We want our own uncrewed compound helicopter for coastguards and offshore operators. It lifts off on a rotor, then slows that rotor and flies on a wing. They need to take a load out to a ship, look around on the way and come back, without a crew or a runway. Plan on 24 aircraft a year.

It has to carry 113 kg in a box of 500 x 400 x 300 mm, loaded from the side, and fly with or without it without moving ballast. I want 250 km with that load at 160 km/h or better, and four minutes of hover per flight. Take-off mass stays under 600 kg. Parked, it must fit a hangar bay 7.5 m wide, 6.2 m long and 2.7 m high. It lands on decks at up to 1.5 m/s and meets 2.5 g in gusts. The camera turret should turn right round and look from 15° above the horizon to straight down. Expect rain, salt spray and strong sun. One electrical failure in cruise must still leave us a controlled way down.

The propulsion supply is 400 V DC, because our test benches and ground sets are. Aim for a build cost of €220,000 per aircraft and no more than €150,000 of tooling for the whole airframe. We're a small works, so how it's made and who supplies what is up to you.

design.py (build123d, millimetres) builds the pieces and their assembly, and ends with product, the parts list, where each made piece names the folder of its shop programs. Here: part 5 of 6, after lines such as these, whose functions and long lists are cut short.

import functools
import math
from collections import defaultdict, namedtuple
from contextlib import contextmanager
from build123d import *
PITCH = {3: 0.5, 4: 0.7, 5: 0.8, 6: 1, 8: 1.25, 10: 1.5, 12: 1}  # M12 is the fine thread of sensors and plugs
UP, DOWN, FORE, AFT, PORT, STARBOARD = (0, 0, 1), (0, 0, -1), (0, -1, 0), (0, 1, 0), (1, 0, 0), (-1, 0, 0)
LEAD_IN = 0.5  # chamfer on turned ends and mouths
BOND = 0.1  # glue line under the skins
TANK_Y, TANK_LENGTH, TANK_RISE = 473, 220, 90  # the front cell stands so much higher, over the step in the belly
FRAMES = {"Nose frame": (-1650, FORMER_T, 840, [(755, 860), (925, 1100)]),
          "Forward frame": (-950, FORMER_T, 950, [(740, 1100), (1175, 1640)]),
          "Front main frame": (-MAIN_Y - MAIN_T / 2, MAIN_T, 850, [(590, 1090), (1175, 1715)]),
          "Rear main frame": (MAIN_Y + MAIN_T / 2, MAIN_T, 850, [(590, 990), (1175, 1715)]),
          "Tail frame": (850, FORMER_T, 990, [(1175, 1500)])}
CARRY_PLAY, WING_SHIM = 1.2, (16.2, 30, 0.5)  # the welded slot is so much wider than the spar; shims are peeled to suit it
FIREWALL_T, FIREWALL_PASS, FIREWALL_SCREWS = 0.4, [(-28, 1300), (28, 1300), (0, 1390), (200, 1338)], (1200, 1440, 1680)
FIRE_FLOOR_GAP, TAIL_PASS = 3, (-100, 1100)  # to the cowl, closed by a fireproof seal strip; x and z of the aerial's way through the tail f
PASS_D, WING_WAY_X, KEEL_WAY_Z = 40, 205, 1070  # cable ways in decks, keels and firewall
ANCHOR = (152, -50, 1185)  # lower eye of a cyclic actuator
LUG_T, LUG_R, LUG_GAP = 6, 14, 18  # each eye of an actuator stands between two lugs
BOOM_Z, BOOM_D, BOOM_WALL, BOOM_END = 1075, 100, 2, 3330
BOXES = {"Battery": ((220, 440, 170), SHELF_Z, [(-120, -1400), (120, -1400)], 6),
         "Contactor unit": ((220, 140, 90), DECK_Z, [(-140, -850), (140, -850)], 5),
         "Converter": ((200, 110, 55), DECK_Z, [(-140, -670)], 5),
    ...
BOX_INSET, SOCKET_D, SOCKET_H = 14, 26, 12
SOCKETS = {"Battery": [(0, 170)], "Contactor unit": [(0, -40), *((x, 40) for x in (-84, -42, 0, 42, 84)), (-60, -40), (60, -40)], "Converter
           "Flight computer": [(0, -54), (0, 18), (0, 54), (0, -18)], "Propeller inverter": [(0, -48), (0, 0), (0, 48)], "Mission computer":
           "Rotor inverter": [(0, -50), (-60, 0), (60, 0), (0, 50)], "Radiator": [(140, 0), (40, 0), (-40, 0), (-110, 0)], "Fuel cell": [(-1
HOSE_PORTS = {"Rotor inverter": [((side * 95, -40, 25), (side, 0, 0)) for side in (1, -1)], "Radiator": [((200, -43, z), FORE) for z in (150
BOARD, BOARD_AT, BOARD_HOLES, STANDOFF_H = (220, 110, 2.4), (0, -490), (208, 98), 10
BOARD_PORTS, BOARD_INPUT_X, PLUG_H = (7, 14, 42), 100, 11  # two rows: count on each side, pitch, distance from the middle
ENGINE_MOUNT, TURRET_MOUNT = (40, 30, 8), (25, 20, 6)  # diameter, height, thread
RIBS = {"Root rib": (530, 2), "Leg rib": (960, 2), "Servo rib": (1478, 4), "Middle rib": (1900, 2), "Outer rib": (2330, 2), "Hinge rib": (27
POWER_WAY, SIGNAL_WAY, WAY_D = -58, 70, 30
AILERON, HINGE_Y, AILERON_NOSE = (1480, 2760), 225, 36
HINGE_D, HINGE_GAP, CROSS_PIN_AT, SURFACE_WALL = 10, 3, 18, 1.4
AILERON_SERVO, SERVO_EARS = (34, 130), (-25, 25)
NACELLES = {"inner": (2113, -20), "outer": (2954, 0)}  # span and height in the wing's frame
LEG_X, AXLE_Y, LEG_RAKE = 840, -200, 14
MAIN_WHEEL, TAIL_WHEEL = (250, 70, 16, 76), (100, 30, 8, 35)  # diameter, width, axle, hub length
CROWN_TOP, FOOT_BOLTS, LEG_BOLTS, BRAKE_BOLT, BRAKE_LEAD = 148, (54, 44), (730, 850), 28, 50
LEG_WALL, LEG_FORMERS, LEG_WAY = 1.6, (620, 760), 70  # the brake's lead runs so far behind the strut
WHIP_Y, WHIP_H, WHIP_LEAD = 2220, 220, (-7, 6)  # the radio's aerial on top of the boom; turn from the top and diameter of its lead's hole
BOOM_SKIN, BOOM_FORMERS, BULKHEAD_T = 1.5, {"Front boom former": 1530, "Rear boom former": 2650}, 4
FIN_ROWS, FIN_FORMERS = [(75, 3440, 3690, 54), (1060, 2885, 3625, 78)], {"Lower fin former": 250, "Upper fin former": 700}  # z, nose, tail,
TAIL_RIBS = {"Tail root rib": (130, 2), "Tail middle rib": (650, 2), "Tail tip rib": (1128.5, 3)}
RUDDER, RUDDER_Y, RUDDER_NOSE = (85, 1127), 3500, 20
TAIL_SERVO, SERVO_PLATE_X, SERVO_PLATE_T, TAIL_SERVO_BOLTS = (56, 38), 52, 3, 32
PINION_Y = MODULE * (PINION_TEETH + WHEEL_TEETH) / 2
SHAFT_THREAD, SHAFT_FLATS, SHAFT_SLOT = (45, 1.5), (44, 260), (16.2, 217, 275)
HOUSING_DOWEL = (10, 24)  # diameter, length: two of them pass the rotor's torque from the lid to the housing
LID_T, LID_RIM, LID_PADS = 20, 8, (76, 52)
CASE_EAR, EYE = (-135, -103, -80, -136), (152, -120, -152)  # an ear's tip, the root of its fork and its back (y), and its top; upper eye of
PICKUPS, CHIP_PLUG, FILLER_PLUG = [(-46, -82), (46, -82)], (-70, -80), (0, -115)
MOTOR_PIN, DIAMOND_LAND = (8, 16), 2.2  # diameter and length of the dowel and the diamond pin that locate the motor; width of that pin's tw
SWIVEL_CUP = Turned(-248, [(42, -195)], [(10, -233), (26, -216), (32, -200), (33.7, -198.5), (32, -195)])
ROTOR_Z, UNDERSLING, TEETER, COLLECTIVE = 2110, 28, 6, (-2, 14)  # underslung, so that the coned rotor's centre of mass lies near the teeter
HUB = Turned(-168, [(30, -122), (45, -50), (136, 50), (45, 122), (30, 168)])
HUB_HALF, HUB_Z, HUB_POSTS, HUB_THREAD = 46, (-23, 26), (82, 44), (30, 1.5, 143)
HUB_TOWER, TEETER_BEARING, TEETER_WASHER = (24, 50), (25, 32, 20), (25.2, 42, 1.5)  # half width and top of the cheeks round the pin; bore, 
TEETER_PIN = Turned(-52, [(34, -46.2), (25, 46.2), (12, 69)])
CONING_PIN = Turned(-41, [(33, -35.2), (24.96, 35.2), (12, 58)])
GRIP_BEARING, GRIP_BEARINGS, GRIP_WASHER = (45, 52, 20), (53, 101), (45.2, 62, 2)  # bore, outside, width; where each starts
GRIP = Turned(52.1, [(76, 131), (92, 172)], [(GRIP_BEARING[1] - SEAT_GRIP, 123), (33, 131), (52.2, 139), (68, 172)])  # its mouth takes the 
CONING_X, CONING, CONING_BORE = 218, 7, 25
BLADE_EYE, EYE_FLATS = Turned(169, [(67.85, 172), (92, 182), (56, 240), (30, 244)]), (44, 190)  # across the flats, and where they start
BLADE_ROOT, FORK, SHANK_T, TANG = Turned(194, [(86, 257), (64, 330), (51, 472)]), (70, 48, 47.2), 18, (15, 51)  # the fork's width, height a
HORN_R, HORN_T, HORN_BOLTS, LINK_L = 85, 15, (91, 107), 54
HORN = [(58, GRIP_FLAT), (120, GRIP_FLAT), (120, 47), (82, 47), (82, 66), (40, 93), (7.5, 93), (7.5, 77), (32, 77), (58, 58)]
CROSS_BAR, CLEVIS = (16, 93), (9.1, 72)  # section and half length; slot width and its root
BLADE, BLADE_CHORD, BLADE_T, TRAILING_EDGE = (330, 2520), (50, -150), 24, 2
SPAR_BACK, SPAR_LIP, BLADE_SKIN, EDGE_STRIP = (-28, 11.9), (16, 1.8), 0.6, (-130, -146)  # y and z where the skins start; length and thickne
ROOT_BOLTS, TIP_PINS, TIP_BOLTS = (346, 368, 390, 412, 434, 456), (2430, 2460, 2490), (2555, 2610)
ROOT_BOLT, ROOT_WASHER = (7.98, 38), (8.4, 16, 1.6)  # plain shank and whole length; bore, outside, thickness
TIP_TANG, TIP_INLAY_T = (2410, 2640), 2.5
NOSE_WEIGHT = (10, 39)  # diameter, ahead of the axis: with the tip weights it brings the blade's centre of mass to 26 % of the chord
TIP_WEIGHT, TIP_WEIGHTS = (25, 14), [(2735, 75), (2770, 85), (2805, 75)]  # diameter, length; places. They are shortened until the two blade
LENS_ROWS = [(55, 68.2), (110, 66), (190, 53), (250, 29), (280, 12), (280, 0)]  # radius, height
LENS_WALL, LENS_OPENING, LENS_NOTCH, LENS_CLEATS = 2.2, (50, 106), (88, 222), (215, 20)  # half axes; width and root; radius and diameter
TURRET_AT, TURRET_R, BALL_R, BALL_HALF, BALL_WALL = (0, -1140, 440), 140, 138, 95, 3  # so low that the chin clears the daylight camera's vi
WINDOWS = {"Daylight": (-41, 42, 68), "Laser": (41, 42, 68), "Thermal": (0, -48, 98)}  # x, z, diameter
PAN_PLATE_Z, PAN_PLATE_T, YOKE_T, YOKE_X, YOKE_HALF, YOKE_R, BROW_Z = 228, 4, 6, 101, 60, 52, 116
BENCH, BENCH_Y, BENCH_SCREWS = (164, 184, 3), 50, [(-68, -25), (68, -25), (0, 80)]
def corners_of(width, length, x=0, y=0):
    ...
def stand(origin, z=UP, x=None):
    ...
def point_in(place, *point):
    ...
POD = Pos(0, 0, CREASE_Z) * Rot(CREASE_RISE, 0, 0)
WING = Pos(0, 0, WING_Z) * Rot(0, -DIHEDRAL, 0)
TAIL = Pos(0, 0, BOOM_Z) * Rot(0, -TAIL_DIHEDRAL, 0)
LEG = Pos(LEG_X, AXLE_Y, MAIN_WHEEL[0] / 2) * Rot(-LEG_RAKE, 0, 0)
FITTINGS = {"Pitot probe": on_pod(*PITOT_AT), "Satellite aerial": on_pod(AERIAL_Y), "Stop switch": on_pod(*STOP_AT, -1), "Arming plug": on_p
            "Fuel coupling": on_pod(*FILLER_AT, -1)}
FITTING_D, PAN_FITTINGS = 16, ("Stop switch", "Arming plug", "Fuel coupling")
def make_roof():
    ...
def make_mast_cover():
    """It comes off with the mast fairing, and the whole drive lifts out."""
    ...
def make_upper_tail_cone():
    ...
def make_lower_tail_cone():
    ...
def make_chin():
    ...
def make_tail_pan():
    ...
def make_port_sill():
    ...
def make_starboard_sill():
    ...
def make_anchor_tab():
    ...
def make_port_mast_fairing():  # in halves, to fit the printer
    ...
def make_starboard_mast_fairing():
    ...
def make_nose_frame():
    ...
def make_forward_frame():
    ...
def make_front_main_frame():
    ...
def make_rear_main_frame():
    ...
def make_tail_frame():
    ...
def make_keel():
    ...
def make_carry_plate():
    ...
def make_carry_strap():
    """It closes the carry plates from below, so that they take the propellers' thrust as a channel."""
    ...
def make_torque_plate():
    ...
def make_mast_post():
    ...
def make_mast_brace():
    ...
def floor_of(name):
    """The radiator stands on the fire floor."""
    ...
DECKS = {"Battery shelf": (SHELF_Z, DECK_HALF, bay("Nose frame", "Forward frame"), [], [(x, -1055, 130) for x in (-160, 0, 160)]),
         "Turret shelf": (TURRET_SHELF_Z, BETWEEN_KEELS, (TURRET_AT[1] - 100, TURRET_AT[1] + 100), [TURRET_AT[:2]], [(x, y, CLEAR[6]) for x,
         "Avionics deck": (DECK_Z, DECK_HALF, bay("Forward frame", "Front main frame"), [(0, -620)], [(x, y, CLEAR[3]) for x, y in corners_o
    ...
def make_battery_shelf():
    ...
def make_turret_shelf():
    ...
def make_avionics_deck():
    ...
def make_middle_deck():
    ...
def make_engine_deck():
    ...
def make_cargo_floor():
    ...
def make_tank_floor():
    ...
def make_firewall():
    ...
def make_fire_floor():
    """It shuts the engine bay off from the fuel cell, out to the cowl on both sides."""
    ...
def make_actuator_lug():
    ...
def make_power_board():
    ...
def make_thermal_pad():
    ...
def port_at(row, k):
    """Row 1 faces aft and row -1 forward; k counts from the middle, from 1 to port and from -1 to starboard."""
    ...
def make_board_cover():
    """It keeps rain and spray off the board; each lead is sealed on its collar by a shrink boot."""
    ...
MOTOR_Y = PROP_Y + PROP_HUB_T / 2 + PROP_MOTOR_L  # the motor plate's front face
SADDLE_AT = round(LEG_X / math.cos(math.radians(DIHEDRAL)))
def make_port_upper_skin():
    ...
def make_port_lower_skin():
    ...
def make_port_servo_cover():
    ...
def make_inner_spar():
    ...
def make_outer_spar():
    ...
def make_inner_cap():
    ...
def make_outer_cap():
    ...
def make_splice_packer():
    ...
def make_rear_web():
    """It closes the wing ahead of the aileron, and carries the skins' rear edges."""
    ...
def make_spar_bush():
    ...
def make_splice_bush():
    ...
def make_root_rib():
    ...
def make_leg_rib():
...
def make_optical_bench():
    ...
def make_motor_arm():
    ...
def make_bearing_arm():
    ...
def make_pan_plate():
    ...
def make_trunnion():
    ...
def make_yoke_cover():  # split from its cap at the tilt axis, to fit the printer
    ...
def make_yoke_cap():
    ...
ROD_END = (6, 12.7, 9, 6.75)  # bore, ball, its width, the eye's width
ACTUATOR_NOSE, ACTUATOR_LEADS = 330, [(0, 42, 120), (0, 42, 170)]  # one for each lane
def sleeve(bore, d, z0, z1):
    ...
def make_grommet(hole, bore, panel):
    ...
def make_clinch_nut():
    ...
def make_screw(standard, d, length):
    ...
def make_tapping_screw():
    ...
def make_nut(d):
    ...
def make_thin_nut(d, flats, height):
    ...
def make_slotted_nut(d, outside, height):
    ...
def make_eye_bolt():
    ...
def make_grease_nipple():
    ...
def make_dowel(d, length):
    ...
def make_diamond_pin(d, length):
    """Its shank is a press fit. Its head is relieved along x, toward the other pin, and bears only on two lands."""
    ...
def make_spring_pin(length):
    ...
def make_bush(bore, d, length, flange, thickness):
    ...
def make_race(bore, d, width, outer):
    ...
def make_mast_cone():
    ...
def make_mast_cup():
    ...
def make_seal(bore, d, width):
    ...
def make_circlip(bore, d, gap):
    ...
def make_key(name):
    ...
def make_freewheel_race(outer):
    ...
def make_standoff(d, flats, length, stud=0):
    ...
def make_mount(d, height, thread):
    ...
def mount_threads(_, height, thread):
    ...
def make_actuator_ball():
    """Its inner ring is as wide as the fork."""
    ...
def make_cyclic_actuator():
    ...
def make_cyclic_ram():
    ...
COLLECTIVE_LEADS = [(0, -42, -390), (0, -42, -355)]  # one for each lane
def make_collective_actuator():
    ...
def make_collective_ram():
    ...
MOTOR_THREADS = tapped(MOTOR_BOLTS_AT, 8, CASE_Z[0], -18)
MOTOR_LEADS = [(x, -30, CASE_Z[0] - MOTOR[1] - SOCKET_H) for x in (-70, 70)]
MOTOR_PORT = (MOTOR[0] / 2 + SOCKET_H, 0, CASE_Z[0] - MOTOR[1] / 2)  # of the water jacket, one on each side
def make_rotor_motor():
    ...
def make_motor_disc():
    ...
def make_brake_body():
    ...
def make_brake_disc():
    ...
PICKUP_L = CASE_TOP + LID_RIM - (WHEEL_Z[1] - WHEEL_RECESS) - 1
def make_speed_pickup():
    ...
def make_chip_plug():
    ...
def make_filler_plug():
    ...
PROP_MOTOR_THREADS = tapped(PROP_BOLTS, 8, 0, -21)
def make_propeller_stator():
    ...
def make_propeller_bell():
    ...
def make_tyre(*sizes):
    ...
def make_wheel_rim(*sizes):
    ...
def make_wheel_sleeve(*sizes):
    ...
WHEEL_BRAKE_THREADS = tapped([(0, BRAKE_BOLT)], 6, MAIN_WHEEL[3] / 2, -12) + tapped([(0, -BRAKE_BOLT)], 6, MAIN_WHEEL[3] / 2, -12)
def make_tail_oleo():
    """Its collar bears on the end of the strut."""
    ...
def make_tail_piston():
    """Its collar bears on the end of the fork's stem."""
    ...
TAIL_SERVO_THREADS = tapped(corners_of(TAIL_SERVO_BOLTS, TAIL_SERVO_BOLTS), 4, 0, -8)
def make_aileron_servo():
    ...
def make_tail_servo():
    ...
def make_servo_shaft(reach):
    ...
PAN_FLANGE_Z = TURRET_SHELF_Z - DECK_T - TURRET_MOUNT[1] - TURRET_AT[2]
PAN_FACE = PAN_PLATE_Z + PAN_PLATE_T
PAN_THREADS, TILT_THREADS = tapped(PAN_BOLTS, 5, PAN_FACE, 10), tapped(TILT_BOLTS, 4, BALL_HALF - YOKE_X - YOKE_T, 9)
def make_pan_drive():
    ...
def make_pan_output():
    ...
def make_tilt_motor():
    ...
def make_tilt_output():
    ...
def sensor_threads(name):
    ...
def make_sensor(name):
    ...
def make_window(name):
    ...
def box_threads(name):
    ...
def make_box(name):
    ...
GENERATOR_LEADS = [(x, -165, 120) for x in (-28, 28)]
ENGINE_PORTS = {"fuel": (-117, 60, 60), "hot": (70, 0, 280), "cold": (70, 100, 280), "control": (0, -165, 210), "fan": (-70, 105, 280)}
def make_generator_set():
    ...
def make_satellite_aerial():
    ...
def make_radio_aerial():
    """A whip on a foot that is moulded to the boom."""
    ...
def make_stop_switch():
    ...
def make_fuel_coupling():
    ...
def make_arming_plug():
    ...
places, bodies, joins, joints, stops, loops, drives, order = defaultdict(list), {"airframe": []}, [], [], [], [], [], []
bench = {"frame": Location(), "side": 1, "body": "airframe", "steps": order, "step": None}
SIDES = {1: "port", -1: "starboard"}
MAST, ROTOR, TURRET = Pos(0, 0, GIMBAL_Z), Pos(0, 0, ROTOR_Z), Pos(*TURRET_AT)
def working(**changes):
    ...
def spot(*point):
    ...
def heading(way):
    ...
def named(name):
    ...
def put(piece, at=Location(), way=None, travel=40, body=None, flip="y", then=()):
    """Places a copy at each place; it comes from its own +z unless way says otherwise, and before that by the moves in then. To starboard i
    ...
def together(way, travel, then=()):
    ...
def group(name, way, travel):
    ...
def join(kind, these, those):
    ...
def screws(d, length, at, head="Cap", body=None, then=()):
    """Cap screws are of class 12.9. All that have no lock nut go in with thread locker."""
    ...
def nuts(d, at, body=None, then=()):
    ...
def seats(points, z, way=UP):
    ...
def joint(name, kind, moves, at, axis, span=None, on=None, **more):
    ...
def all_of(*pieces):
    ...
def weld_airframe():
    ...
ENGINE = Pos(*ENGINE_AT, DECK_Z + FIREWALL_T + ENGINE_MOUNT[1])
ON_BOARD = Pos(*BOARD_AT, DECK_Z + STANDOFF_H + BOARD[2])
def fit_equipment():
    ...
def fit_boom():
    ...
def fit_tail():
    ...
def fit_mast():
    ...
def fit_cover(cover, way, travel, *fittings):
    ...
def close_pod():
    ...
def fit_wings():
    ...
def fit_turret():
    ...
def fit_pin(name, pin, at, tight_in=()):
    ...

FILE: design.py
def finish_blade(spar):
    """Two thin skins and an edge strip make the rear of the blade; a metal tang carries its tip."""
    lie = lambda way: Pos(0, SPAR_BACK[0], way * SPAR_BACK[1]) * Rot(way * math.degrees(SKIN_SLOPE), 0, 0) * Pos(0, -BOND, -way * BLADE_SKIN / 2)
    lower, strip, upper = put("Blade skin", lie(-1), DOWN), put("Edge strip"), put("Blade skin", lie(1))
    join("glue", lower + upper, spar + strip)
    tang = put("Tip tang", way=PORT, travel=130)
    join("press", put("Dowel 8x24", seats([(x, 0) for x in TIP_PINS], -BLADE_T / 2)), spar + tang)
    tip = put("Blade tip", way=PORT, travel=130)
    join("glue", tip, spar + tang + put("Tip weight", [Pos(*p) for p in TIP_WEIGHTS]))
    join("press", put("Dowel 8x20", seats([(x, 0) for x in TIP_BOLTS], -10)), tip + tang)
    join("glue", put("Tip inlay", Pos(0, 0, (TANG[0] + TIP_INLAY_T) / 2 + BOND)), tip + tang)


def fit_blade(name):
    feathering = f"{name} grip"
    put("Grip washer", stand((HUB.outer[2][1], 0, 0), PORT), travel=130)
    with working(body=feathering):
        with group(feathering, PORT, 130):
            grip = put("Blade grip")
            for x in reversed(GRIP_BEARINGS):
                join("press", put("Grip bearing", stand((x, 0, 0), PORT), STARBOARD, 80), grip)
            put("Pitch horn", way=AFT)
            screws(6, 20, [stand((x, HORN[2][1], 0), AFT) for x in HORN_BOLTS])
        seat = stand((GRIP.inner[1][1], 0, 0), PORT)
        with together(PORT, 50):
            put("Thrust bearing housing washer", seat)
            put("Thrust bearing shaft washer", seat, body="hub")
        put("Spindle nut", seat * Pos(0, 0, 16), body="hub")
        with group(f"{name} eye", PORT, 40):
            eye = put("Blade eye")
            join("press", put("Coning bush", [stand((CONING_X, side * EYE_FLATS[0] / 2, 0), (0, side, 0)) for side in SIDES], travel=20), eye)
        screws(6, 25, [stand((BLADE_EYE.outer[1][1], *p), PORT) for p in GRIP_BOLTS])
    with working(body=name):
        with group(name, PORT, 150):
            root = put("Blade root")
            join("glue", put("Blade cuff", way=PORT, travel=200), root)
            blade = put("Rotor blade", way=PORT, travel=160)
            row = [(x, 0) for x in ROOT_BOLTS]
            put("Blade bolt", seats(row, BLADE_T / 2), travel=45)
            put("Washer M8", seats(row, -BLADE_T / 2, DOWN), travel=20)
            nuts(8, seats(row, -BLADE_T / 2 - ROOT_WASHER[2], DOWN))
            join("glue", put("Nose weight", Pos(0, NOSE_WEIGHT[1], 0), PORT, BLADE[1]), blade)
            finish_blade(blade)
        fit_pin("Coning pin", CONING_PIN, stand((CONING_X, 0, 0), AFT))
    link, low, high, half = f"{name} link", Pos(0, HORN_R, -LINK_L), Pos(0, HORN_R, 0), ROD_END[2] / 2
    across = stand((0, 0, 0), STARBOARD)
    put("Link spacer", high * across * Pos(0, 0, -HORN[6][0]), body=feathering)
    with group(link, AFT, 60):
        with together(UP, 20):
            put("Lower rod end", low, body=link)
            put("Lower rod end ball", low * across, body="collective rod")
        put("Jam nut", high * stand((0, 0, -30), DOWN), UP, body=link)
        with together(UP, 30):
            put("Upper rod end", high, body=link)
            put("Upper rod end ball", high * across, body=feathering)
    screws(6, 25, high * across * Pos(0, 0, half), body=feathering)
    screws(6, 25, low * across * Pos(0, 0, CROSS_BAR[0] / 2), body="collective rod")
    nuts(6, low * stand((CROSS_BAR[0] / 2, 0, 0), PORT), "collective rod")
    joint(f"{name} pitch", "hinge", feathering, (GRIP.start, 0, 0), PORT, on="hub")
    joint(f"{name} coning", "hinge", name, (CONING_X, 0, 0), FORE, (0, CONING), feathering, holds_by="load")
    stops.extend({"joint": f"{name} coning", "at": at, "between": root + eye} for at in (0, CONING))
    joint(link, "ball", link, low.position, UP, on="collective rod")
    loops.append({"between": [link, feathering], "at": spot(*high.position), "axis": heading(PORT), "type": "ball"})


def fit_rotor():
    put("Cross bar", Pos(0, 0, -LINK_L), AFT, 130, "collective rod")
    put("Cap screw M8x30", Pos(0, 0, CROSS_BAR[0] / 2 - LINK_L), travel=110, body="collective rod")
    with group("hub", UP, 80):
        hub = put("Rotor hub")
        join("press", put("Teeter bearing", [stand((0, side * (HUB_HALF - LEAD_IN - TEETER_BEARING[2]), UNDERSLING), (0, side, 0)) for side in SIDES], travel=25), hub)
    with working(body="rotor shaft"):
        put("Teeter washer", [stand((0, side * SHAFT_FLATS[0] / 2, UNDERSLING), (0, side, 0)) for side in SIDES], UP, 60)
        fit_pin("Teeter pin", TEETER_PIN, stand((0, 0, UNDERSLING), AFT), all_of("Rotor shaft"))
    joint("teeter", "hinge", "hub", (0, 0, UNDERSLING), AFT, (-TEETER, TEETER), "rotor shaft", holds_by="load")
    stops.extend({"joint": "teeter", "at": at, "between": hub + all_of("Rotor shaft")} for at in (-TEETER, TEETER))
    for name, turn in (("first blade", 0), ("second blade", 180)):
        with working(frame=ROTOR * Rot(0, 0, turn)):
            fit_blade(name)
    put("Fairing post", seats(corners_of(*HUB_POSTS), HUB_Z[1]))
    for turn, way, cleats in ((0, AFT, CLEAT_TURNS[:2]), (180, FORE, CLEAT_TURNS[2:])):
        with group(f"hub fairing {turn}", way, 200):
            join("glue", put("Lower hub fairing", Rot(0, 180, turn)), put("Fairing cleat", [Rot(0, 0, a) for a in cleats], travel=100))
    put("Upper hub fairing", travel=120)
    screws(5, 10, seats(corners_of(*HUB_POSTS), LENS_ROWS[0][1]), "Button")
    put("Tapping screw", [on_lens(LENS_CLEATS[0], turn) for turn in CLEAT_TURNS], travel=20)


# Cables. Supply rails:
#   400 V A and B, each fused at 160 A: one generator channel and one battery feed each contactor unit. A drives one rotor winding and the inner propellers, B the other winding
#   and the outer ones; each motor's cable carries its three phases and its resolver or Hall pairs back to the inverter. Cores are 35 mm2 to the rotor, 4 mm2 to the propellers.
#   28 V, 50 A: the converter, fed from both buses, and the backup battery meet on the power board. Each of its fused ports carries 28 V and a CAN pair: bus A on the starboard half,
#   bus B on the port half. Flight and mission computers and the two lanes of each mast actuator hang on both; the servos, wheel brake, inverters and contactor unit of a side on its own;
#   engine, fuel pumps and rotor brake on A; turret and coolant pumps on B.
#   Stop switch and arming plug have one pole each in the coil loop of either contactor unit, so that a broken lead costs one bus only. Opening them cuts both 400 V buses and the fuel,
#   and leaves the 28 V controls live. Off the deck the flight computers latch the contactors; while the rotor turns, the crew stops the drives by radio.
#   Pitot probe, satellite aerial and the two speed pickups go straight to the flight computers; the turret's video and the radio aerial to the mission computer.
#   Both 400 V buses float, watched by the contactor units' insulation monitors, and every case is bonded to the frame through its screws.
#   Fuel: the rear cell takes the coupling's hose and feeds the engine. The engine's controller runs the front cell's pump either way, so that the two gauges stay level.
#   Coolant: one core of the radiator serves the engine, the other the two rotor inverters and then the rotor motor.
#   The braided sleeves, the fuel hose's fire sleeve, the coils of the brake leads, the ties every 200 mm and the plugs at the wing roots are not drawn

cables = []
LIVE, BUS, HOSE = "orange rubber", "black rubber", "dark blue rubber"


def cable(d, finish, *route, bend=3.5):
    """A cable through corners, bent at so many diameters. A name in the route says which body carries the corners that follow; between two bodies it hangs free."""
    runs = [("airframe", [])]
    for item in route:
        runs.append((item, [])) if isinstance(item, str) else runs[-1][1].append(Vector(spot(*item)))
    through = []
    for body, corners in runs:
        ways = [(b - a).normalized() for a, b in zip(corners, corners[1:])]
        marks = [(corners[0], ways[0])] if corners else []
        for corner, a, b in zip(corners[1:], ways, ways[1:]):
            cut = bend * d * math.tan(math.radians(a.get_angle(b)) / 2)
            marks += [(corner - a * cut, a), (corner + b * cut, b)]
        marks += [(corners[-1], ways[-1])] if corners else []
        through += [[body, [round(v, 1) for v in p], [round(v, 3) for v in way]] for p, way in marks]
    cables.append({"d": d, "finish": finish, "through": through})


def socket(box, copy, k):
    (_, _, height), _, spots, _ = BOXES[box]
    return Vector(spots[copy][0] + SOCKETS[box][k][0], spots[copy][1] + SOCKETS[box][k][1], floor_of(box) + height + SOCKET_H)


def front_cell_socket(k):
    return socket("Fuel cell", 0, k) + (0, -2 * TANK_Y, TANK_RISE)


def hose_port(box, copy, k):
    place, way = HOSE_PORTS[box][k]
    return Vector(*BOXES[box][2][copy], floor_of(box)) + place + Vector(way) * SOCKET_H


def board_port(row, k):
    return point_in(ON_BOARD, *port_at(row, k), PLUG_H)


def rise(start, z):
    return start, (start.X, start.Y, z)


def arch(d, finish, start, end, z, *via):
    cable(d, finish, *rise(start, z), *((x, y, z) for x, y in via), *rise(end, z)[::-1])


in_mast, in_wing, in_tail, in_leg = (lambda *p, frame=frame: point_in(frame, *p) for frame in (MAST, WING, TAIL, LEG))


def engine_port(name):
    return point_in(ENGINE, *ENGINE_PORTS[name])


def contactor(k, copy=1):
    return socket("Contactor unit", copy, k)


def lay_power():
    for side in SIDES:
        with working(side=side):
            arch(24, LIVE, socket("Battery", 1, 0), contactor(0), 1340)
            lead = point_in(ENGINE, *GENERATOR_LEADS[1])
            cable(24, LIVE, lead, (lead.X, -560, lead.Z), (contactor(1).X, -690, 1340), *rise(contactor(1), 1340)[::-1])
            arch(24, LIVE, contactor(5), socket("Rotor inverter", 1, 2), 1340, (212, -500), (212, 60))
            start, lead = socket("Rotor inverter", 1, 3), in_mast(*MOTOR_LEADS[1]) + (0, PINION_Y, 0)
            cable(28, LIVE, *rise(start, 1377), (start + lead) / 2, "mast", lead - (0, 0, 50), lead, bend=3.7)  # an even S, whose slack takes the mast's whole tilt
            for k, (span, _), offset, z, via in zip((2, 3), NACELLES.values(), (-6, 6), (1262, 1285), ([(185, -160, 1262)], [])):
                x = WING_WAY_X + offset
                cable(12, LIVE, *rise(socket("Propeller inverter", k, 2), z), *via, (x, POWER_WAY, z), (x, POWER_WAY, in_wing(x, 0, offset).Z), in_wing(span, POWER_WAY, offset), in_wing(span, MOTOR_Y, offset))
    for copy, k, inverter, z in ((1, 4, 2, 1298), (1, 2, 1, 1375), (0, 2, 0, 1298), (0, 4, 3, 1395)):
        arch(12, LIVE, contactor(k, copy), socket("Propeller inverter", inverter, 0), z)
    for copy in (0, 1):
        arch(7, LIVE, contactor(3, copy), socket("Converter", 0, copy), 1280 + 130 * copy)
    arch(8, LIVE, engine_port("fan"), socket("Radiator", 0, 3), 1590)
    for side, box, k in ((-1, "Converter", 2), (1, "Backup battery", 0)):
        arch(10, "red rubber", socket(box, 0, k), point_in(ON_BOARD, side * BOARD_INPUT_X, 0, PLUG_H), 1305 + 15 * side)


def lay_hoses():
    for k, port in ((0, "hot"), (2, "cold")):
        arch(22, HOSE, socket("Radiator", 0, k), engine_port(port), 1622)
    x, z = FIREWALL_PASS[-1]
    def forward(k, offset):
        start = hose_port("Radiator", 0, k)
        return start, (x, 600, start.Z), (x, 480, z + offset), (x, 300, z + offset)
    def jacket(side):
        port = in_mast(side * MOTOR_PORT[0], PINION_Y, MOTOR_PORT[2])
        return "mast", port + (side * 30, 0, 0), port
    inlet, outlet = hose_port("Rotor inverter", 1, 0), hose_port("Rotor inverter", 0, 1)
    cable(16, HOSE, *forward(0, -8), (310, inlet.Y, z - 8), (310, inlet.Y, inlet.Z), inlet)
    cable(16, HOSE, hose_port("Rotor inverter", 1, 1), hose_port("Rotor inverter", 0, 0))
    cable(16, HOSE, outlet, (-310, outlet.Y, outlet.Z), (-310, outlet.Y, 1420), *jacket(-1))
    cable(16, HOSE, *forward(1, 8), (290, 210, 1440), *jacket(1))
    fuel = engine_port("fuel")
    cable(10, HOSE, *rise(socket("Fuel cell", 0, 0), fuel.Z), (-190, fuel.Y, fuel.Z), fuel)
    cable(10, HOSE, *rise(front_cell_socket(0), 1050), (-215, -440, 1050), (-215, -300, 1050), (-215, -100, 962), *rise(socket("Fuel cell", 0, 3), 962)[::-1])


def lay_side():
    """What hangs on one half of the power board."""
    side = bench["side"]
    def into_wing(k, z, offset):
        x = WING_WAY_X + offset
        return *rise(board_port(1, k), z), (x, -150, z), (x, SIGNAL_WAY, z), (x, SIGNAL_WAY, in_wing(x, 0, offset).Z)
    servo = in_wing(AILERON[0] - RIBS["Servo rib"][1] - AILERON_SERVO[1], HINGE_Y, 0)
    cable(6, BUS, *into_wing(7, 1305, 4), in_wing(1020, SIGNAL_WAY, 4), in_wing(1200, HINGE_Y, 0), servo)
    behind, face = LEG_WAY * math.cos(math.radians(LEG_RAKE)), MAIN_WHEEL[3] / 2
    cable(4, BUS, *into_wing(6, 1315, -4), in_wing(SADDLE_AT, SIGNAL_WAY, -4), (LEG_X, 52, 1050), in_leg(0, behind, 770), in_leg(0, behind, 480),
          named("fork"), in_leg(20, 55, 185), in_leg(face + 10, 35, 130), in_leg(face + 15, 0, BRAKE_LEAD), in_leg(face, 0, BRAKE_LEAD))
    low = BOOM_Z + TAIL_LEAD_Z
    cable(6, BUS, *rise(board_port(1, 2), 1265), (5, 110, 1265), (5, 110, low), (5, TAIL_SPAR_Y + 35, low), in_tail(30, RUDDER_Y - 60, 0), in_tail(30, RUDDER_Y - TAIL_SERVO[0] / 2, 0))
    plug = stand(ANCHOR, in_mast(*EYE) - Vector(ANCHOR), PORT)
    for k, z, lead in zip((4, -5), (1355, 1425 + 5 * side), ACTUATOR_LEADS):
        cable(7, BUS, *rise(board_port(1, k), z), (100, -300, z), (95, 20, z), (100, 70, z), named("actuator"), point_in(plug, *Vector(lead) + (0, 15, 0)), point_in(plug, *lead))
    lead = in_mast(*COLLECTIVE_LEADS[side < 0])
    cable(7, BUS, *rise(board_port(1, 1), lead.Z - 100), (7, -290, lead.Z - 100), (7, -260, lead.Z - 130), "mast", lead - (0, 15, 0), lead)
    arch(5, BUS, board_port(1, 3), socket("Propeller inverter", 2, 1), 1245)
    arch(5, BUS, socket("Propeller inverter", 2, 1), socket("Propeller inverter", 3, 1), 1240)
    arch(5, BUS, socket("Propeller inverter", 3, 1), socket("Rotor inverter", 1, 0), 1272, (228, -130), (228, 20))
    arch(6, BUS, board_port(-1, 7), socket("Flight computer", 1, 0), 1245)
    arch(6, BUS, board_port(-1, -6), socket("Flight computer", 1, 3), 1254 + 4 * side)
    arch(6, BUS, board_port(-1, 5), contactor(6), 1362)
    arch(6, BUS, board_port(-1, 2), socket("Mission computer", 0, 1), 1278)
    pickup = in_mast(*PICKUPS[1], CASE_TOP + LID_RIM + 16)
    cable(4, BUS, *rise(socket("Flight computer", 1, 2), 1480), (pickup.X, -335, 1480), (pickup.X, -315, 1460), "mast",
          (pickup.X, -170, 1600), (pickup.X, -170, pickup.Z + 16), pickup + (0, 0, 16), pickup)

def lay_cables():
    lay_power()
    lay_hoses()
    for side in SIDES:
        with working(side=side):
            lay_side()
    brake = in_mast(-50, PINION_Y, LID_TOP + 20)
    cable(5, BUS, *rise(board_port(-1, -1), 1495), (-20, -335, 1495), (-20, -315, 1470), "mast", (-20, -170, 1600), (-20, -170, 1745), (-100, -95, 1745), (-120, 0, 1745), (-100, 110, 1745),
          (-78, PINION_Y, brake.Z), brake)
    control = engine_port("control")
    cable(6, BUS, *rise(board_port(-1, -4), 1375), (-85, -200, 1375), (-85, 60, 1375), (0, 260, control.Z), control)
    cable(6, BUS, *rise(board_port(-1, 4), 1385), (85, -200, 1385), (85, 60, 1385), (10, 260, control.Z), (10, 395, control.Z), (10, 395, 1580), *rise(socket("Radiator", 0, 1), 1580)[::-1])
    pump, way = socket("Fuel cell", 0, 1), DECKS["Engine deck"][3][1]
    cable(5, BUS, *rise(pump, 1000), (*way, 1090), (*way, 1210), (-170, 470, 1270), (-120, 395, control.Z), (-8, 395, control.Z), control - (8, 0, 0))
    cable(5, BUS, *rise(front_cell_socket(1), 1040), (-190, -300, 1040), (-190, -100, 975), (-160, 440, 975), *rise(pump, 975)[::-1])
    inner = lambda name, depth: [point_in(POD * FITTINGS[name], 0, 0, -depth - more) for more in (0, 40)]
    filler = socket("Fuel cell", 0, 2)
    cable(12, HOSE, *inner("Fuel coupling", 22)[:1], point_in(POD * FITTINGS["Fuel coupling"], 0, 0, -85), (-330, filler.Y, 1000), *rise(filler, 1000)[::-1])
    pan = Vector(TURRET_AT) + (0, 0, PAN_FLANGE_Z + SOCKET_H)
    for x, start, z in ((5, board_port(-1, 1), 1220), (-5, socket("Mission computer", 0, 2), 1268)):
        cable(6, BUS, *rise(start, z), (x, -620, z), (x, -620, 840), (x, pan.Y, 840), pan + (x, 0, 0))
    foot, (x, z) = on_boom(WHIP_Y, WHIP_LEAD[0]), TAIL_PASS
    over_tube = BOOM_Z + 86
    cable(5, BUS, *rise(socket("Mission computer", 0, 3), 1255), (0, 120, 1255), (0, 120, 1115), (-150, 300, z), (-150, 420, z), (x, 780, z), (x, 900, z), (0, 1400, over_tube), (0, 1600, over_tube),
          point_in(foot, 0, 0, -26), foot.position)
    cable(5, BUS, *inner("Pitot probe", 14), (190, -1010, 1400), *rise(socket("Flight computer", 1, 1), 1400)[::-1])
    cable(5, BUS, *inner("Satellite aerial", 14), *rise(socket("Flight computer", 0, 1), 1600)[::-1])
    for name, depth, z, copy in (("Stop switch", 32, 900, 0), ("Arming plug", 22, 820, 1)):
        cable(5, BUS, *inner(name, depth), (-335, 400, z), (-335, -600 - z / 4, z), (-335, -600 - z / 4, 2200 - z), *rise(contactor(6 + copy, copy), 2200 - z)[::-1])
    cable(5, BUS, *inner("Stop switch", 32), *inner("Arming plug", 22)[::-1])
    with working(frame=TURRET):
        y, z, _ = ARM_LEAD
        out, face = [(0, 0, PAN_FACE + 18), (0, 0, PAN_PLATE_Z - 5)], YOKE_X + YOKE_T
        cable(4, BUS, "turret yoke", *out, (60, y, PAN_PLATE_Z - 6), (85, y, z), (face + 14, y, z), (face + 12, 0, 60), (face + 12, 0, 35))
        sensors = [(x, BENCH_Y, z) for x, z, _ in WINDOWS.values()]
        behind = lambda p: (p[0], BENCH_Y + 25, p[2])
        cable(4, BUS, "turret yoke", *out, (-60, y, PAN_PLATE_Z - 6), (-85, y, z), (-face - 15, y, z), (-face - 18, 0, 0), (-face - 2, 0, 0),
              "turret ball", (-BALL_HALF - 6, 0, 0), (8 - BALL_HALF, 0, 0), (8 - BALL_HALF, BENCH_Y + 25, 0), behind(sensors[0]), sensors[0])
        for a, b in zip(sensors, sensors[1:]):
            cable(4, BUS, "turret ball", a, behind(a), behind(b), b)


def build_aircraft():
    weld_airframe()
    fit_equipment()
    fit_boom()
    fit_tail()
    fit_mast()
    fit_turret()
    with working(frame=POD):
        close_pod()
    fit_wings()
    with working(frame=POD):
        fit_cover("Engine cowl", UP, 700)
        fit_cover("Cargo cover", DOWN, 450)
        fit_cover("Nose hood", (0, -1, 1), 800, "Pitot probe")
        fit_cover("Port hatch", PORT, 300)
        fit_cover("Starboard hatch", STARBOARD, 300)
    with working(frame=ROTOR, body="hub"):
        fit_rotor()
    lay_cables()


# Parts list

PALE, DARK, PRIMER, ALLOY, STEEL = "#d3d7de paint", "#33373d paint", "#9aa39a paint", "aluminium", "blackened steel"
WELDED = [*FRAMES, *DECKS, *FIN_FORMERS, "Keel", "Carry plate", "Carry strap", "Actuator lug", "Torque plate", "Mast post", "Mast brace", "Outer spar", "Outer rib", "Hinge rib",
          "Mount tube", "Motor plate", "Leg cheek", "Saddle strap", "Fork crown", "Fork plate", "Boom tube", "Boom flange", "Tail bulkhead", "Tail socket", "Servo plate", "Tail strut", "Strut saddle",
          "Strut gusset", "Tail fork", "Fork stem"]
BONDED = [*BOOM_FORMERS, *TAIL_RIBS, "Root rib", "Leg rib", "Servo rib", "Middle rib", "Spar bush", "Splice bush", "Leg bush", "Leg former", "Boom collar", "Tail spar", "Anchor tab",
          "Inner spar", "Splice packer", "Rear web", "Tail brace", "Tab packer"]
MADE = [("ASA", PALE, ["Nose hood", "Roof", "Mast cover", "Port sill", "Starboard sill", "Port hatch", "Starboard hatch", "Engine cowl", "Upper tail cone", "Lower tail cone", "Chin", "Cargo cover", "Tail pan",
                       "Port upper skin", "Port lower skin", "Starboard upper skin", "Starboard lower skin", "Left leg shell", "Right leg shell", "Port boom shell", "Starboard boom shell",
                       "Port fin skin", "Starboard fin skin", "Left tail skin", "Right tail skin"]),
        ("ASA", DARK, ["Upper hub fairing", "Lower hub fairing"]),
        ("PA12", PALE, ["Port mast fairing", "Starboard mast fairing", "Port front fairing", "Port rear fairing", "Starboard front fairing", "Starboard rear fairing", "Port nacelle top",
                        "Port nacelle belly", "Starboard nacelle top", "Starboard nacelle belly", "Left tip pod half", "Right tip pod half", "Tip pod cone", "Left spinner", "Right spinner", "Port leg cuff",
                        "Starboard leg cuff", "Port servo cover", "Starboard servo cover", "Boom cap", "Tail tip", "Ball shell", "Ball face", "Yoke cover", "Yoke cap"]),
        ("PA12", DARK, ["Blade cuff"]),
        ("PA12", "white plastic", ["Fairing cleat", "Board cover"]),
        ("cherry", DARK, ["Left propeller", "Right propeller"]),
        ("plywood", DARK, ["Blade tip", "Tip inlay"]),  # birch aircraft ply
        ("aluminium 6063-T6", PALE, ["Aileron", "Ruddervator"]),
        ("aluminium 6063-T6", DARK, ["Rotor blade", "Edge strip"]),
        ("aluminium 6061-T6", DARK, ["Blade skin"]),
        ("aluminium 6061-T6", PRIMER, WELDED),
        ("aluminium 6061-T6", ALLOY, [*BONDED, "Pressure plate", "Gear case", "Case lid", "Optical bench", "Motor arm", "Bearing arm", "Pan plate", "Trunnion"]),
        ("aluminium 7075-T6", ALLOY, ["Mast housing", "Mast beam", "Gimbal ring", "Collective rod", "Swivel cup", "Blade grip", "Pitch horn", "Inner cap", "Outer cap", "Tip tang"]),
        ("alloy steel 42CrMo4", "zinc steel", ["Rotor shaft", "Rotor hub", "Teeter pin", "Coning pin", "Gimbal pin", "Blade eye", "Blade root", "Cross bar"]),  # bought quenched and tempered
        ("alloy steel 42CrMo4", STEEL, ["Shaft spacer", "Cone spacer"]),
        ("case-hardening steel 16MnCr5", STEEL, ["Gear wheel", "Pinion"]),
        ("stainless steel 304", "stainless steel", ["Firewall", "Fire floor", "Nose weight", "Tip weight", "Hinge pin"]),
        ("FR4", "green", ["Power board"])]


def male(d, pitch, z0, z1):
    return [{"male": True, "d": d, "pitch": pitch, "from": [0, 0, z0], "to": [0, 0, z1]}]


def female(d, pitch, z0, z1):
    return [{**thread, "male": False} for thread in male(d, pitch, z0, z1)]


# name as sold, then each of its parts: material, finish, grams, threads
BOUGHT = {
    "generator set, 45 kW rotary petrol engine with lagged silencer, air-cooled tail pipe and two-channel 400 V generator": {"Generator set": ("aluminium", "grey paint", 42000, [])},
    "lithium battery 400 V 6 Ah, with monitor, thermistors and fuse": {"Battery": ("aluminium", "#25303c paint", 15000, box_threads("Battery"))},
    "sealed power distribution unit 400 V 160 A, with rectifier, contactors, precharge, insulation monitor and fuses": {"Contactor unit": ("aluminium", "orange paint", 2200, box_threads("Contactor unit"))},
    "dual DC converter 400 V to 28 V 50 A": {"Converter": ("aluminium", "black paint", 1700, box_threads("Converter"))},
    "lithium battery 26 V 10 Ah, with protection and thermistor": {"Backup battery": ("aluminium", "#25303c paint", 2000, box_threads("Backup battery"))},
    "flight computer 28 V 15 W, with inertial unit, air data and satellite receiver": {"Flight computer": ("aluminium", "black paint", 650, box_threads("Flight computer"))},
    "mission computer 28 V 40 W, with radio": {"Mission computer": ("aluminium", "black paint", 1100, box_threads("Mission computer"))},
    "motor inverter 400 V 50 A, sealed, with fins and fan": {"Propeller inverter": ("aluminium", ALLOY, 900, box_threads("Propeller inverter"))},
    "motor inverter 400 V 160 A, sealed, liquid-cooled": {"Rotor inverter": ("aluminium", ALLOY, 2500, box_threads("Rotor inverter"))},
    "two-core radiator 40 kW and 6 kW, with fan 400 V 1.5 kW and two coolant pumps 28 V 120 W": {"Radiator": ("aluminium", "black paint", 8000, box_threads("Radiator"))},
    "dry-break fuel coupling M16x1.5, with cap": {"Fuel coupling": ("aluminium", ALLOY, 45, male(FITTING_D, 1.5, -14, 0))},
    "crashworthy fuel cell 22.5 litres in its case, with reversible pump, gauge, roll-over vent and shut-off valve": {"Fuel cell": ("aluminium", "#4a4f3a paint", 2600, box_threads("Fuel cell"))},
    "axial-flux motor 400 V 75 kW 220 N m, liquid-cooled, dual winding, hollow hub 80, with resolver": {"Rotor motor": ("aluminium", "black paint", 8500, MOTOR_THREADS), "Rotor motor disc": ("steel", "steel", 4500, [])},
    "electric disc parking brake 28 V 25 W 30 N m, sealed": {"Rotor brake": ("aluminium", "black paint", 800, []), "Rotor brake disc": ("steel", "steel", 280, [])},
    "freewheel 25 x 80 x 40, 288 N m, with its own bearings": {"Freewheel inner race": ("steel", "steel", 400, []), "Freewheel outer race": ("steel", "steel", 600, [])},
    "duplex ball screw actuator 28 V 200 W 6 kN, stroke 80, with encoder and brake": {"Cyclic actuator": ("aluminium", "black paint", 1900, []), "Cyclic ram": ("steel", "chrome", 450, []),
                                                                                      "Actuator ball": ("bearing steel", "chrome", 10, [])},
    "duplex ball screw actuator 28 V 150 W 6 kN, stroke 26, with encoder and brake": {"Collective actuator": ("aluminium", "black paint", 1900, []),
                                                                                      "Collective ram": ("steel", "chrome", 150, male(10, 1.5, SWIVEL_CUP.start + 13, SWIVEL_CUP.start))},
    "outrunner motor 400 V 10 kW 24 N m, with fan, sealed bearings and Hall sensors": {"Propeller motor": ("aluminium", "black paint", 2000, []), "Propeller motor bell": ("aluminium", ALLOY, 1200, PROP_MOTOR_THREADS)},
    "tubular rotary servo 28 V 60 W 20 N m, with encoder": {"Aileron servo": ("aluminium", "black paint", 480, []), "Aileron servo shaft": ("steel", "steel", 50, [])},
    "flat rotary servo 28 V 40 W 12 N m, with encoder": {"Tail servo": ("aluminium", "black paint", 320, TAIL_SERVO_THREADS), "Tail servo shaft": ("steel", "steel", 65, [])},
    "gimbal motor 28 V 30 W 1.5 N m, with encoder and slip ring": {"Pan drive": ("aluminium", "black paint", 750, []), "Pan drive output": ("aluminium", ALLOY, 350, PAN_THREADS)},
    "gimbal motor 28 V 30 W 1.5 N m, with encoder": {"Tilt motor": ("aluminium", "black paint", 260, []), "Tilt motor output": ("aluminium", ALLOY, 160, TILT_THREADS)},
    "daylight zoom camera 28 V 5 W": {"Daylight sensor": ("aluminium", "black paint", 400, sensor_threads("Daylight"))},
    "laser rangefinder 28 V 4 W": {"Laser sensor": ("aluminium", "black paint", 350, sensor_threads("Laser"))},
    "thermal camera 28 V 8 W, with inertial sensor": {"Thermal sensor": ("aluminium", "black paint", 850, sensor_threads("Thermal"))},
    "coated glass window 68 x 3": {"Daylight window": ("glass", "#5f9a6a glass", 27, [])},
    "laser window 68 x 3": {"Laser window": ("glass", "#9aa4a6 glass", 27, [])},
    "germanium window 98 x 3": {"Thermal window": ("glass", "#8a5a9a glass", 120, [])},
    "pitot-static probe with air data sensor, heated, 28 V 30 W": {"Pitot probe": ("stainless steel", "stainless steel", 160, male(FITTING_D, 1.5, -14, 0))},
    "satellite navigation aerial, active": {"Satellite aerial": ("ABS", "black plastic", 90, male(FITTING_D, 1.5, -14, 0))},
    "radio whip aerial, bonded foot": {"Radio aerial": ("ABS", "black plastic", 70, [])},
    "emergency stop switch 28 V 3 A, two-pole, 16 mm": {"Stop switch": ("PA6", "red plastic", 25, male(FITTING_D, 1.5, -14, 0))},
    "arming plug with socket 28 V 5 A, two-pole, 16 mm": {"Arming plug": ("aluminium", "red paint", 30, male(FITTING_D, 1.5, -14, 0))},
    "hex lock nut M16x1.5, 19 across flats, 2.8 high": {"Panel nut": ("brass", "nickel", 3, female(FITTING_D, 1.5, 0, 2.8))},
    "inductive speed pickup M12x1": {"Speed pickup": ("stainless steel", "stainless steel", 35, male(12, 1, -PICKUP_L, 0))},
    "magnetic chip plug M12x1": {"Chip plug": ("steel", "zinc steel", 22, male(12, 1, -12, 0))},
    "filler and breather plug M12x1": {"Filler plug": ("steel", "zinc steel", 25, male(12, 1, -LID_RIM, 0))},
    "grease nipple DIN 71412 A M6": {"Grease nipple": ("steel", "zinc steel", 3, male(6, 1, -5.5, 0))},
    "oleo strut 10 kN, stroke 160, with keyed piston, gas spring and damper": {"Shock strut": ("aluminium 7075-T6", ALLOY, 1450, []), "Shock piston": ("steel", "chrome", 750, [])},
    "oleo strut 2.5 kN, stroke 60, with keyed piston, gas spring and damper": {"Tail oleo": ("aluminium 7075-T6", ALLOY, 140, []), "Tail piston": ("steel", "chrome", 190, [])},
    "aircraft wheel 250 x 70, bore 16, with bearings and spring-applied brake 28 V 15 W 45 N m": {"Main wheel": ("aluminium", ALLOY, 620, []), "Main tyre": ("rubber", "black rubber", 1100, []),
                                                                                                  "Main wheel sleeve": ("steel", "steel", 570, WHEEL_BRAKE_THREADS)},
    "tail wheel 100 x 30, bore 8, with bearings": {"Tail wheel": ("aluminium", ALLOY, 70, []), "Tail tyre": ("rubber", "black rubber", 160, []), "Tail wheel sleeve": ("steel", "steel", 30, [])},
    "taper roller bearing 32010, 50 x 80 x 20": {"Mast bearing inner ring": ("bearing steel", "steel", 220, []), "Mast bearing outer ring": ("bearing steel", "steel", 150, [])},
    "ball bearing 6305 C3, 25 x 62 x 17": {"Pinion bearing inner ring": ("bearing steel", "steel", 75, []), "Pinion bearing outer ring": ("bearing steel", "steel", 155, [])},
    "angular contact ball bearing 3201, 12 x 32 x 15.9": {"Swivel bearing inner ring": ("bearing steel", "steel", 18, []), "Swivel bearing outer ring": ("bearing steel", "steel", 40, [])},
    "roller thrust bearing 81206, 30 x 52 x 16": {"Thrust bearing housing washer": ("bearing steel", "steel", 60, []), "Thrust bearing shaft washer": ("bearing steel", "steel", 60, [])},
    "rotary shaft seal 60 x 80 x 8, type A, nbr": {"Mast seal": ("rubber", "black rubber", 39, [])},
    "rotary shaft seal 40 x 62 x 7, type A, nbr": {"Shaft seal": ("rubber", "black rubber", 27, [])},
    "rotary shaft seal 25 x 40 x 7, type A, nbr": {"Pinion seal": ("rubber", "black rubber", 12, [])},
    "flanged plain bush 10 x 12 x 7, flange 18, plastic": {"Hinge bush": ("PA6", "dark grey plastic", 1, [])},
    "flanged plain bush 20 x 23 x 16.5, flange 30, bronze": {"Pivot bush": ("phosphor bronze", "bronze", 18, [])},
    "needle roller bearing HK4520, 45 x 52 x 20, sealed": {"Grip bearing": ("bearing steel", "steel", 56, [])},
    "needle roller bearing HN2520, 25 x 32 x 20, full complement": {"Teeter bearing": ("bearing steel", "steel", 40, [])},
    "flanged composite bush 25 x 28 x 16.5, flange 35": {"Coning bush": ("steel", "bronze", 21, [])},
    "composite thrust washer 45.2 x 62 x 2": {"Grip washer": ("steel", "bronze", 21, [])},
    "composite thrust washer 25.2 x 42 x 1.5": {"Teeter washer": ("steel", "bronze", 10, [])},
    "laminated shim 16.2 x 30 x 0.5, peelable": {"Wing shim": ("stainless steel", "stainless steel", 2, [])},
    "self-locking slotted nut KMK 9, M45x1.5": {"Shaft nut": ("steel", STEEL, 140, female(*SHAFT_THREAD, 0, 12))},
    "precision lock nut KMT 6, M30x1.5, with locking pins, 210 kN": {"Spindle nut": ("steel", STEEL, 150, female(*HUB_THREAD[:2], 0, 20))},
    "diamond locating pin 8 x 16, straight, hardened": {"Diamond pin": ("steel", "steel", 5, [])},
    "round-ended key 8 x 7 x 32": {"Freewheel key": ("steel C45", "steel", 13, [])},
    "round-ended key 5 x 5 x 16": {"Brake key": ("steel C45", "steel", 3, [])},
    "bore circlip DIN 472 32 x 1.2, groove 33.7 x 1.3": {"Bore circlip": ("spring steel", STEEL, 2, [])},
    "aircraft rod end, male M6, 6 kN": {"Lower rod end": ("steel", "zinc steel", 14, male(6, 1, 36, 14)), "Lower rod end ball": ("bearing steel", "chrome", 5, [])},
    "aircraft rod end, female M6, 6 kN": {"Upper rod end": ("steel", "zinc steel", 18, female(6, 1, -30, -18)), "Upper rod end ball": ("bearing steel", "chrome", 5, [])},
    "compression limiter 6.6 x 8.9 x 8, brass": {"Spinner sleeve": ("brass", "brass", 2, [])},
    "fireproof grommet for a hole of 40, bore 36, silicone": {"Firewall grommet": ("silicone", "black rubber", 5, [])},
    "fireproof silicone grommet for a 40 mm hole, 40 x 32, 2.5 mm panel": {"Grommet 40x32x2.5": ("silicone", "black rubber", 7, [])},
    "fireproof silicone grommet for a 40 mm hole, 40 x 32, 1.5 mm panel": {"Grommet 40x32x1.5": ("silicone", "black rubber", 7, [])},
    "rubber grommet for a 30 mm hole, 30 x 24, 2 mm panel": {"Grommet 30x24x2": ("rubber", "black rubber", 4, [])},
    "rubber grommet for a 30 mm hole, 30 x 24, 4 mm panel": {"Grommet 30x24x4": ("rubber", "black rubber", 4, [])},
    "rubber grommet for a 25 mm hole, 25 x 19, 4 mm panel": {"Grommet 25x19x4": ("rubber", "black rubber", 3, [])},
    "rubber grommet for a 16 mm hole, 16 x 11, 6 mm panel": {"Grommet 16x11x6": ("rubber", "black rubber", 2, [])},
    "close-tolerance shoulder bolt 8 x 30, M6": {"Eye bolt": ("steel", STEEL, 19, male(6, 1, -LUG_GAP - 2 * LUG_T - 11, -LUG_GAP - 2 * LUG_T))},
    "close-tolerance pan head bolt M8 x 38, plain shank 24, class 10.9": {"Blade bolt": ("steel", STEEL, 17, male(8, PITCH[8], -ROOT_BOLT[1], -BLADE_T))},
    "rod end spacer 6 x 9 x 3": {"Link spacer": ("steel", "zinc steel", 1, [])},
    "close-tolerance shoulder bolt 16 x 60, M12": {"Wing pin": ("steel", STEEL, 145, male(12, 1.75, -80, -60))},
    "heavy washer DIN 7349 13 x 30 x 6": {"Heavy washer": ("steel", "zinc steel", 27, [])},
    "spring pin ISO 8752 4 x 20": {"Spring pin 4x20": ("spring steel", STEEL, 1, [])},
    "spring pin ISO 8752 4 x 36": {"Spring pin 4x36": ("spring steel", STEEL, 2, [])},
    "rubber buffer mount 40 x 30 M8, two tapped holes": {"Engine mount": ("rubber", "black rubber", 80, mount_threads(*ENGINE_MOUNT))},
    "rubber buffer mount 25 x 20 M6, two tapped holes": {"Turret mount": ("rubber", "black rubber", 28, mount_threads(*TURRET_MOUNT))},
    "soft insulating thermal pad 40 x 60 x 11, 5 W/m K, self-adhesive, squeezed to 10": {"Thermal pad": ("silicone", "grey rubber", 80, [])},
    "brass board spacer M3 x 10, tapped through": {"Board standoff": ("brass", "brass", 2, female(3, 0.5, 0, STANDOFF_H))},
    "hexagon standoff M5 x 40 + 8, male-female, 8 across flats, steel": {"Fairing post": ("steel", "zinc steel", 17, male(5, 0.8, -8, 0) + female(5, 0.8, 40, 30))}}
STANDARD = {"Cap screw": "ISO4762", "Button screw": "ISO7380", "Lock nut": "ISO7040", "Clinch nut": "CLINCH", "Dowel": "ISO2338", "Washer": "ISO7089"}
ONE_OFFS = {"Tapping screw": "TAPPING 3.5x13", "Jam nut": "ISO4035 M6", "Tilt bearing inner ring": "BEARING 6805", "Tilt bearing outer ring": "BEARING 6805"}


def parts_list():
    pieces = {name: {"folder": name.lower().replace(" ", "_"), "material": material, "finish": finish} for material, finish, names in MADE for name in names}
    for sold_as, parts in BOUGHT.items():
        for name, (material, finish, grams, threads) in parts.items():
            pieces[name] = {"bought": sold_as, "material": material, "finish": finish, "grams": grams, **({"threads": threads} if threads else {}), **({"flexible": True} if name == "Bore circlip" or "grommet" in sold_as else {})}
    for name in places:
        kind, _, size = name.rpartition(" ")
        if name not in pieces:
            pieces[name] = {"bought": ONE_OFFS.get(name) or f"{STANDARD[kind]} {size}"}
    return pieces



def spin(turns):
    """The rotor after so many turns, and the propellers, which turn toward each other on each wing."""
    return {"rotor": 360 * turns, **{f"{SIDES[side]} {name} propeller": 720 * turns * side * way for side in SIDES for name, way in zip(NACELLES, (1, -1))}}


def coned(angle):
    return {f"{blade} blade coning": angle for blade in ("first", "second")}


def surfaces(angle):
    return {f"{side} {surface}": angle * way for side in SIDES.values() for surface, way in (("aileron", 1), ("ruddervator", -1))}


if __name__ == "__main__":
    build_aircraft()
    keel = make_keel()
    nose_frame = make_nose_frame()
    forward_frame = make_forward_frame()
    front_main_frame = make_front_main_frame()
    rear_main_frame = make_rear_main_frame()
    tail_frame = make_tail_frame()
    carry_strap = make_carry_strap()
    carry_plate = make_carry_plate()
    battery_shelf = make_battery_shelf()
    turret_shelf = make_turret_shelf()
    avionics_deck = make_avionics_deck()
    middle_deck = make_middle_deck()
    engine_deck = make_engine_deck()
    cargo_floor = make_cargo_floor()
    tank_floor = make_tank_floor()
    actuator_lug = make_actuator_lug()
    mast_post = make_mast_post()
    mast_brace = make_mast_brace()
    torque_plate = make_torque_plate()
    grommet_40x32x2_5 = make_grommet(40, 32, 2.5)
    grommet_40x32x1_5 = make_grommet(40, 32, 1.5)
    fire_floor = make_fire_floor()
    firewall = make_firewall()
    firewall_grommet = make_grommet(PASS_D, 36, FIREWALL_T)
    button_screw_m4x6 = make_screw("ISO7380", 4, 6)
    engine_mount = make_mount(*ENGINE_MOUNT)
    cap_screw_m8x10 = make_screw("ISO4762", 8, 10)
    generator_set = make_generator_set()
    cap_screw_m8x16 = make_screw("ISO4762", 8, 16)
    battery = make_box("Battery")
    clinch_nut_m6 = make_clinch_nut()
    cap_screw_m6x16 = make_screw("ISO4762", 6, 16)
    contactor_unit = make_box("Contactor unit")
    cap_screw_m5x12 = make_screw("ISO4762", 5, 12)
    converter = make_box("Converter")
    backup_battery = make_box("Backup battery")
    flight_computer = make_box("Flight computer")
    propeller_inverter = make_box("Propeller inverter")
    mission_computer = make_box("Mission computer")
    rotor_inverter = make_box("Rotor inverter")
    cap_screw_m6x12 = make_screw("ISO4762", 6, 12)
    radiator = make_box("Radiator")
    fuel_cell = make_box("Fuel cell")
    board_standoff = make_standoff(3, 5.5, STANDOFF_H)
    cap_screw_m3x8 = make_screw("ISO4762", 3, 8)
    thermal_pad = make_thermal_pad()
    power_board = make_power_board()
    board_cover = make_board_cover()
    cap_screw_m3x30 = make_screw("ISO4762", 3, 30)
    boom_tube = make_boom_tube()
    tail_bulkhead = make_tail_bulkhead()
    tail_socket = make_tail_socket()
    servo_plate = make_servo_plate()
    strut_saddle = make_strut_saddle()
    strut_gusset = make_strut_gusset()
    tail_strut = make_tail_strut()
    upper_fin_former = make_upper_fin_former()
    lower_fin_former = make_lower_fin_former()
    tail_oleo = make_tail_oleo()
    tail_piston = make_tail_piston()
    fork_stem = make_fork_stem()
    tail_fork = make_tail_fork()
    rear_boom_former = make_rear_boom_former()
    front_boom_former = make_front_boom_former()
    boom_collar = make_boom_collar()
    boom_flange = make_boom_flange()
    grommet_25x19x4 = make_grommet(25, 19, 4)
    tail_wheel_sleeve = make_wheel_sleeve(*TAIL_WHEEL)
    tail_wheel = make_wheel_rim(*TAIL_WHEEL)
    tail_tyre = make_tyre(*TAIL_WHEEL)
    cap_screw_m8x55 = make_screw("ISO4762", 8, 55)
    lock_nut_m8 = make_nut(8)
    tail_servo = make_tail_servo()
    tail_servo_shaft = make_servo_shaft(RUDDER[0] + HINGE_GAP + CROSS_PIN_AT - SERVO_PLATE_X)
    cap_screw_m4x10 = make_screw("ISO4762", 4, 10)
    port_boom_shell = make_port_boom_shell()
    starboard_boom_shell = make_starboard_boom_shell()
    port_fin_skin = make_port_fin_skin()
    starboard_fin_skin = make_starboard_fin_skin()
    radio_aerial = make_radio_aerial()
    anchor_tab = make_anchor_tab()
    boom_cap = make_boom_cap()
    button_screw_m5x8 = make_screw("ISO7380", 5, 8)
    ruddervator = make_ruddervator()
    spring_pin_4x20 = make_spring_pin(20)
    hinge_pin = make_hinge_pin()
    tail_spar = make_tail_spar()
    tail_root_rib = make_tail_root_rib()
    tail_middle_rib = make_tail_middle_rib()
    tail_brace = make_tail_brace()
    tail_tip_rib = make_tail_tip_rib()
    hinge_bush = make_bush(10, 12, 7, 18, 1)
    right_tail_skin = make_right_tail_skin()
    left_tail_skin = make_left_tail_skin()
    tail_tip = make_tail_tip()
    mast_housing = make_mast_housing()
    mast_bearing_inner_ring = make_mast_cone()
    mast_bearing_outer_ring = make_mast_cup()
    rotor_shaft = make_rotor_shaft()
    cone_spacer = make_cone_spacer()
    mast_seal = make_seal(60, 80, 8)
    grease_nipple = make_grease_nipple()
    pivot_bush = make_bush(20, 23, 16.5, 30, 1.5)
    case_lid = make_case_lid()
    dowel_10x24 = make_dowel(*HOUSING_DOWEL)
    cap_screw_m6x25 = make_screw("ISO4762", 6, 25)
    pinion_bearing_inner_ring = make_race(25, 62, 17, False)
    pinion_bearing_outer_ring = make_race(25, 62, 17, True)
    shaft_spacer = make_shaft_spacer()
    gear_wheel = make_gear_wheel()
    shaft_nut = make_slotted_nut(45, 65, 12)
    gear_case = make_gear_case()
    shaft_seal = make_seal(40, 62, 7)
    pinion_seal = make_seal(25, 40, 7)
    dowel_5x16 = make_dowel(5, 16)
    pinion = make_pinion()
    freewheel_key = make_key("Freewheel key")
    dowel_8x16 = make_dowel(*MOTOR_PIN)
    diamond_pin = make_diamond_pin(*MOTOR_PIN)
    chip_plug = make_chip_plug()
    cap_screw_m5x20 = make_screw("ISO4762", 5, 20)
    rotor_motor = make_rotor_motor()
    rotor_motor_disc = make_motor_disc()
    freewheel_inner_race = make_freewheel_race(False)
    freewheel_outer_race = make_freewheel_race(True)
    cap_screw_m8x20 = make_screw("ISO4762", 8, 20)
    filler_plug = make_filler_plug()
    brake_key = make_key("Brake key")
    rotor_brake = make_brake_body()
    rotor_brake_disc = make_brake_disc()
    cap_screw_m5x45 = make_screw("ISO4762", 5, 45)
    speed_pickup = make_speed_pickup()
    collective_rod = make_collective_rod()
    swivel_bearing_inner_ring = make_race(12, 32, 15.9, False)
    swivel_bearing_outer_ring = make_race(12, 32, 15.9, True)
    lock_nut_m10 = make_nut(10)
    swivel_cup = make_swivel_cup()
    bore_circlip = make_circlip(27.3, 33.7, 6)
    collective_actuator = make_collective_actuator()
    collective_ram = make_collective_ram()
    gimbal_ring = make_gimbal_ring()
    gimbal_pin = make_gimbal_pin()
    cap_screw_m5x16 = make_screw("ISO4762", 5, 16)
    mast_beam = make_mast_beam()
    cap_screw_m10x25 = make_screw("ISO4762", 10, 25)
    cyclic_actuator = make_cyclic_actuator()
    cyclic_ram = make_cyclic_ram()
    actuator_ball = make_actuator_ball()
    eye_bolt = make_eye_bolt()
    washer_m6 = sleeve(6.4, 12, 0, 1.6)
    lock_nut_m6 = make_nut(6)
    ball_shell = make_ball_shell()
    trunnion = make_trunnion()
    motor_arm = make_motor_arm()
    grommet_16x11x6 = make_grommet(ARM_LEAD[2], 11, YOKE_T)
    tilt_motor = make_tilt_motor()
    tilt_motor_output = make_tilt_output()
    cap_screw_m4x8 = make_screw("ISO4762", 4, 8)
    bearing_arm = make_bearing_arm()
    tilt_bearing_inner_ring = make_race(*TILT_BEARING, False)
    tilt_bearing_outer_ring = make_race(*TILT_BEARING, True)
    optical_bench = make_optical_bench()
    daylight_sensor = make_sensor("Daylight")
    laser_sensor = make_sensor("Laser")
    thermal_sensor = make_sensor("Thermal")
    tapping_screw = make_tapping_screw()
    ball_face = make_ball_face()
    daylight_window = make_window("Daylight")
    laser_window = make_window("Laser")
    thermal_window = make_window("Thermal")
    pan_drive = make_pan_drive()
    pan_drive_output = make_pan_output()
    turret_mount = make_mount(*TURRET_MOUNT)
    cap_screw_m6x10 = make_screw("ISO4762", 6, 10)
    pan_plate = make_pan_plate()
    button_screw_m5x12 = make_screw("ISO7380", 5, 12)
    cap_screw_m3x12 = make_screw("ISO4762", 3, 12)
    yoke_cover = make_yoke_cover()
    yoke_cap = make_yoke_cap()
    cap_screw_m6x8 = make_screw("ISO4762", 6, 8)
    chin = make_chin()
    tail_pan = make_tail_pan()
    stop_switch = make_stop_switch()
    panel_nut = make_thin_nut(16, 19, 2.8)
    arming_plug = make_arming_plug()
    fuel_coupling = make_fuel_coupling()
    port_sill = make_port_sill()
    starboard_sill = make_starboard_sill()
    roof = make_roof()
    satellite_aerial = make_satellite_aerial()
    lower_tail_cone = make_lower_tail_cone()
    upper_tail_cone = make_upper_tail_cone()
    mast_cover = make_mast_cover()
    port_mast_fairing = make_port_mast_fairing()
    starboard_mast_fairing = make_starboard_mast_fairing()
    inner_spar = make_inner_spar()
    inner_cap = make_inner_cap()
    root_rib = make_root_rib()
    leg_rib = make_leg_rib()
    spar_bush = make_spar_bush()
    wing_shim = sleeve(*WING_SHIM[:2], 0, WING_SHIM[2])
    leg_bush = make_leg_bush()
    leg_cheek = make_leg_cheek()
    saddle_strap = make_saddle_strap()
    cap_screw_m10x80 = make_screw("ISO4762", 10, 80)
    outer_spar = make_outer_spar()
    outer_rib = make_outer_rib()
    hinge_rib = make_hinge_rib()
    mount_tube = make_mount_tube()
    motor_plate = make_motor_plate()
    outer_cap = make_outer_cap()
    middle_rib = make_middle_rib()
    servo_rib = make_servo_rib()
    splice_bush = make_splice_bush()
    splice_packer = make_splice_packer()
    cap_screw_m8x60 = make_screw("ISO4762", 8, 60)
    grommet_30x24x2 = make_grommet(30, 24, 2)
    grommet_30x24x4 = make_grommet(30, 24, 4)
    rear_web = make_rear_web()
    aileron = make_aileron()
    spring_pin_4x36 = make_spring_pin(36)
    aileron_servo = make_aileron_servo()
    aileron_servo_shaft = make_servo_shaft(RIBS["Servo rib"][1] + HINGE_GAP + CROSS_PIN_AT)
    cap_screw_m4x12 = make_screw("ISO4762", 4, 12)
    port_lower_skin = make_port_lower_skin()
    port_upper_skin = make_port_upper_skin()
    port_servo_cover = make_port_servo_cover()
    port_front_fairing = make_port_front_fairing()
    port_rear_fairing = make_port_rear_fairing()
    port_nacelle_top = make_port_nacelle_top()
    left_tip_pod_half = make_left_tip_pod_half()
    port_nacelle_belly = make_port_nacelle_belly()
    right_tip_pod_half = make_right_tip_pod_half()
    tip_pod_cone = make_tip_pod_cone()
    propeller_motor = make_propeller_stator()
    propeller_motor_bell = make_propeller_bell()
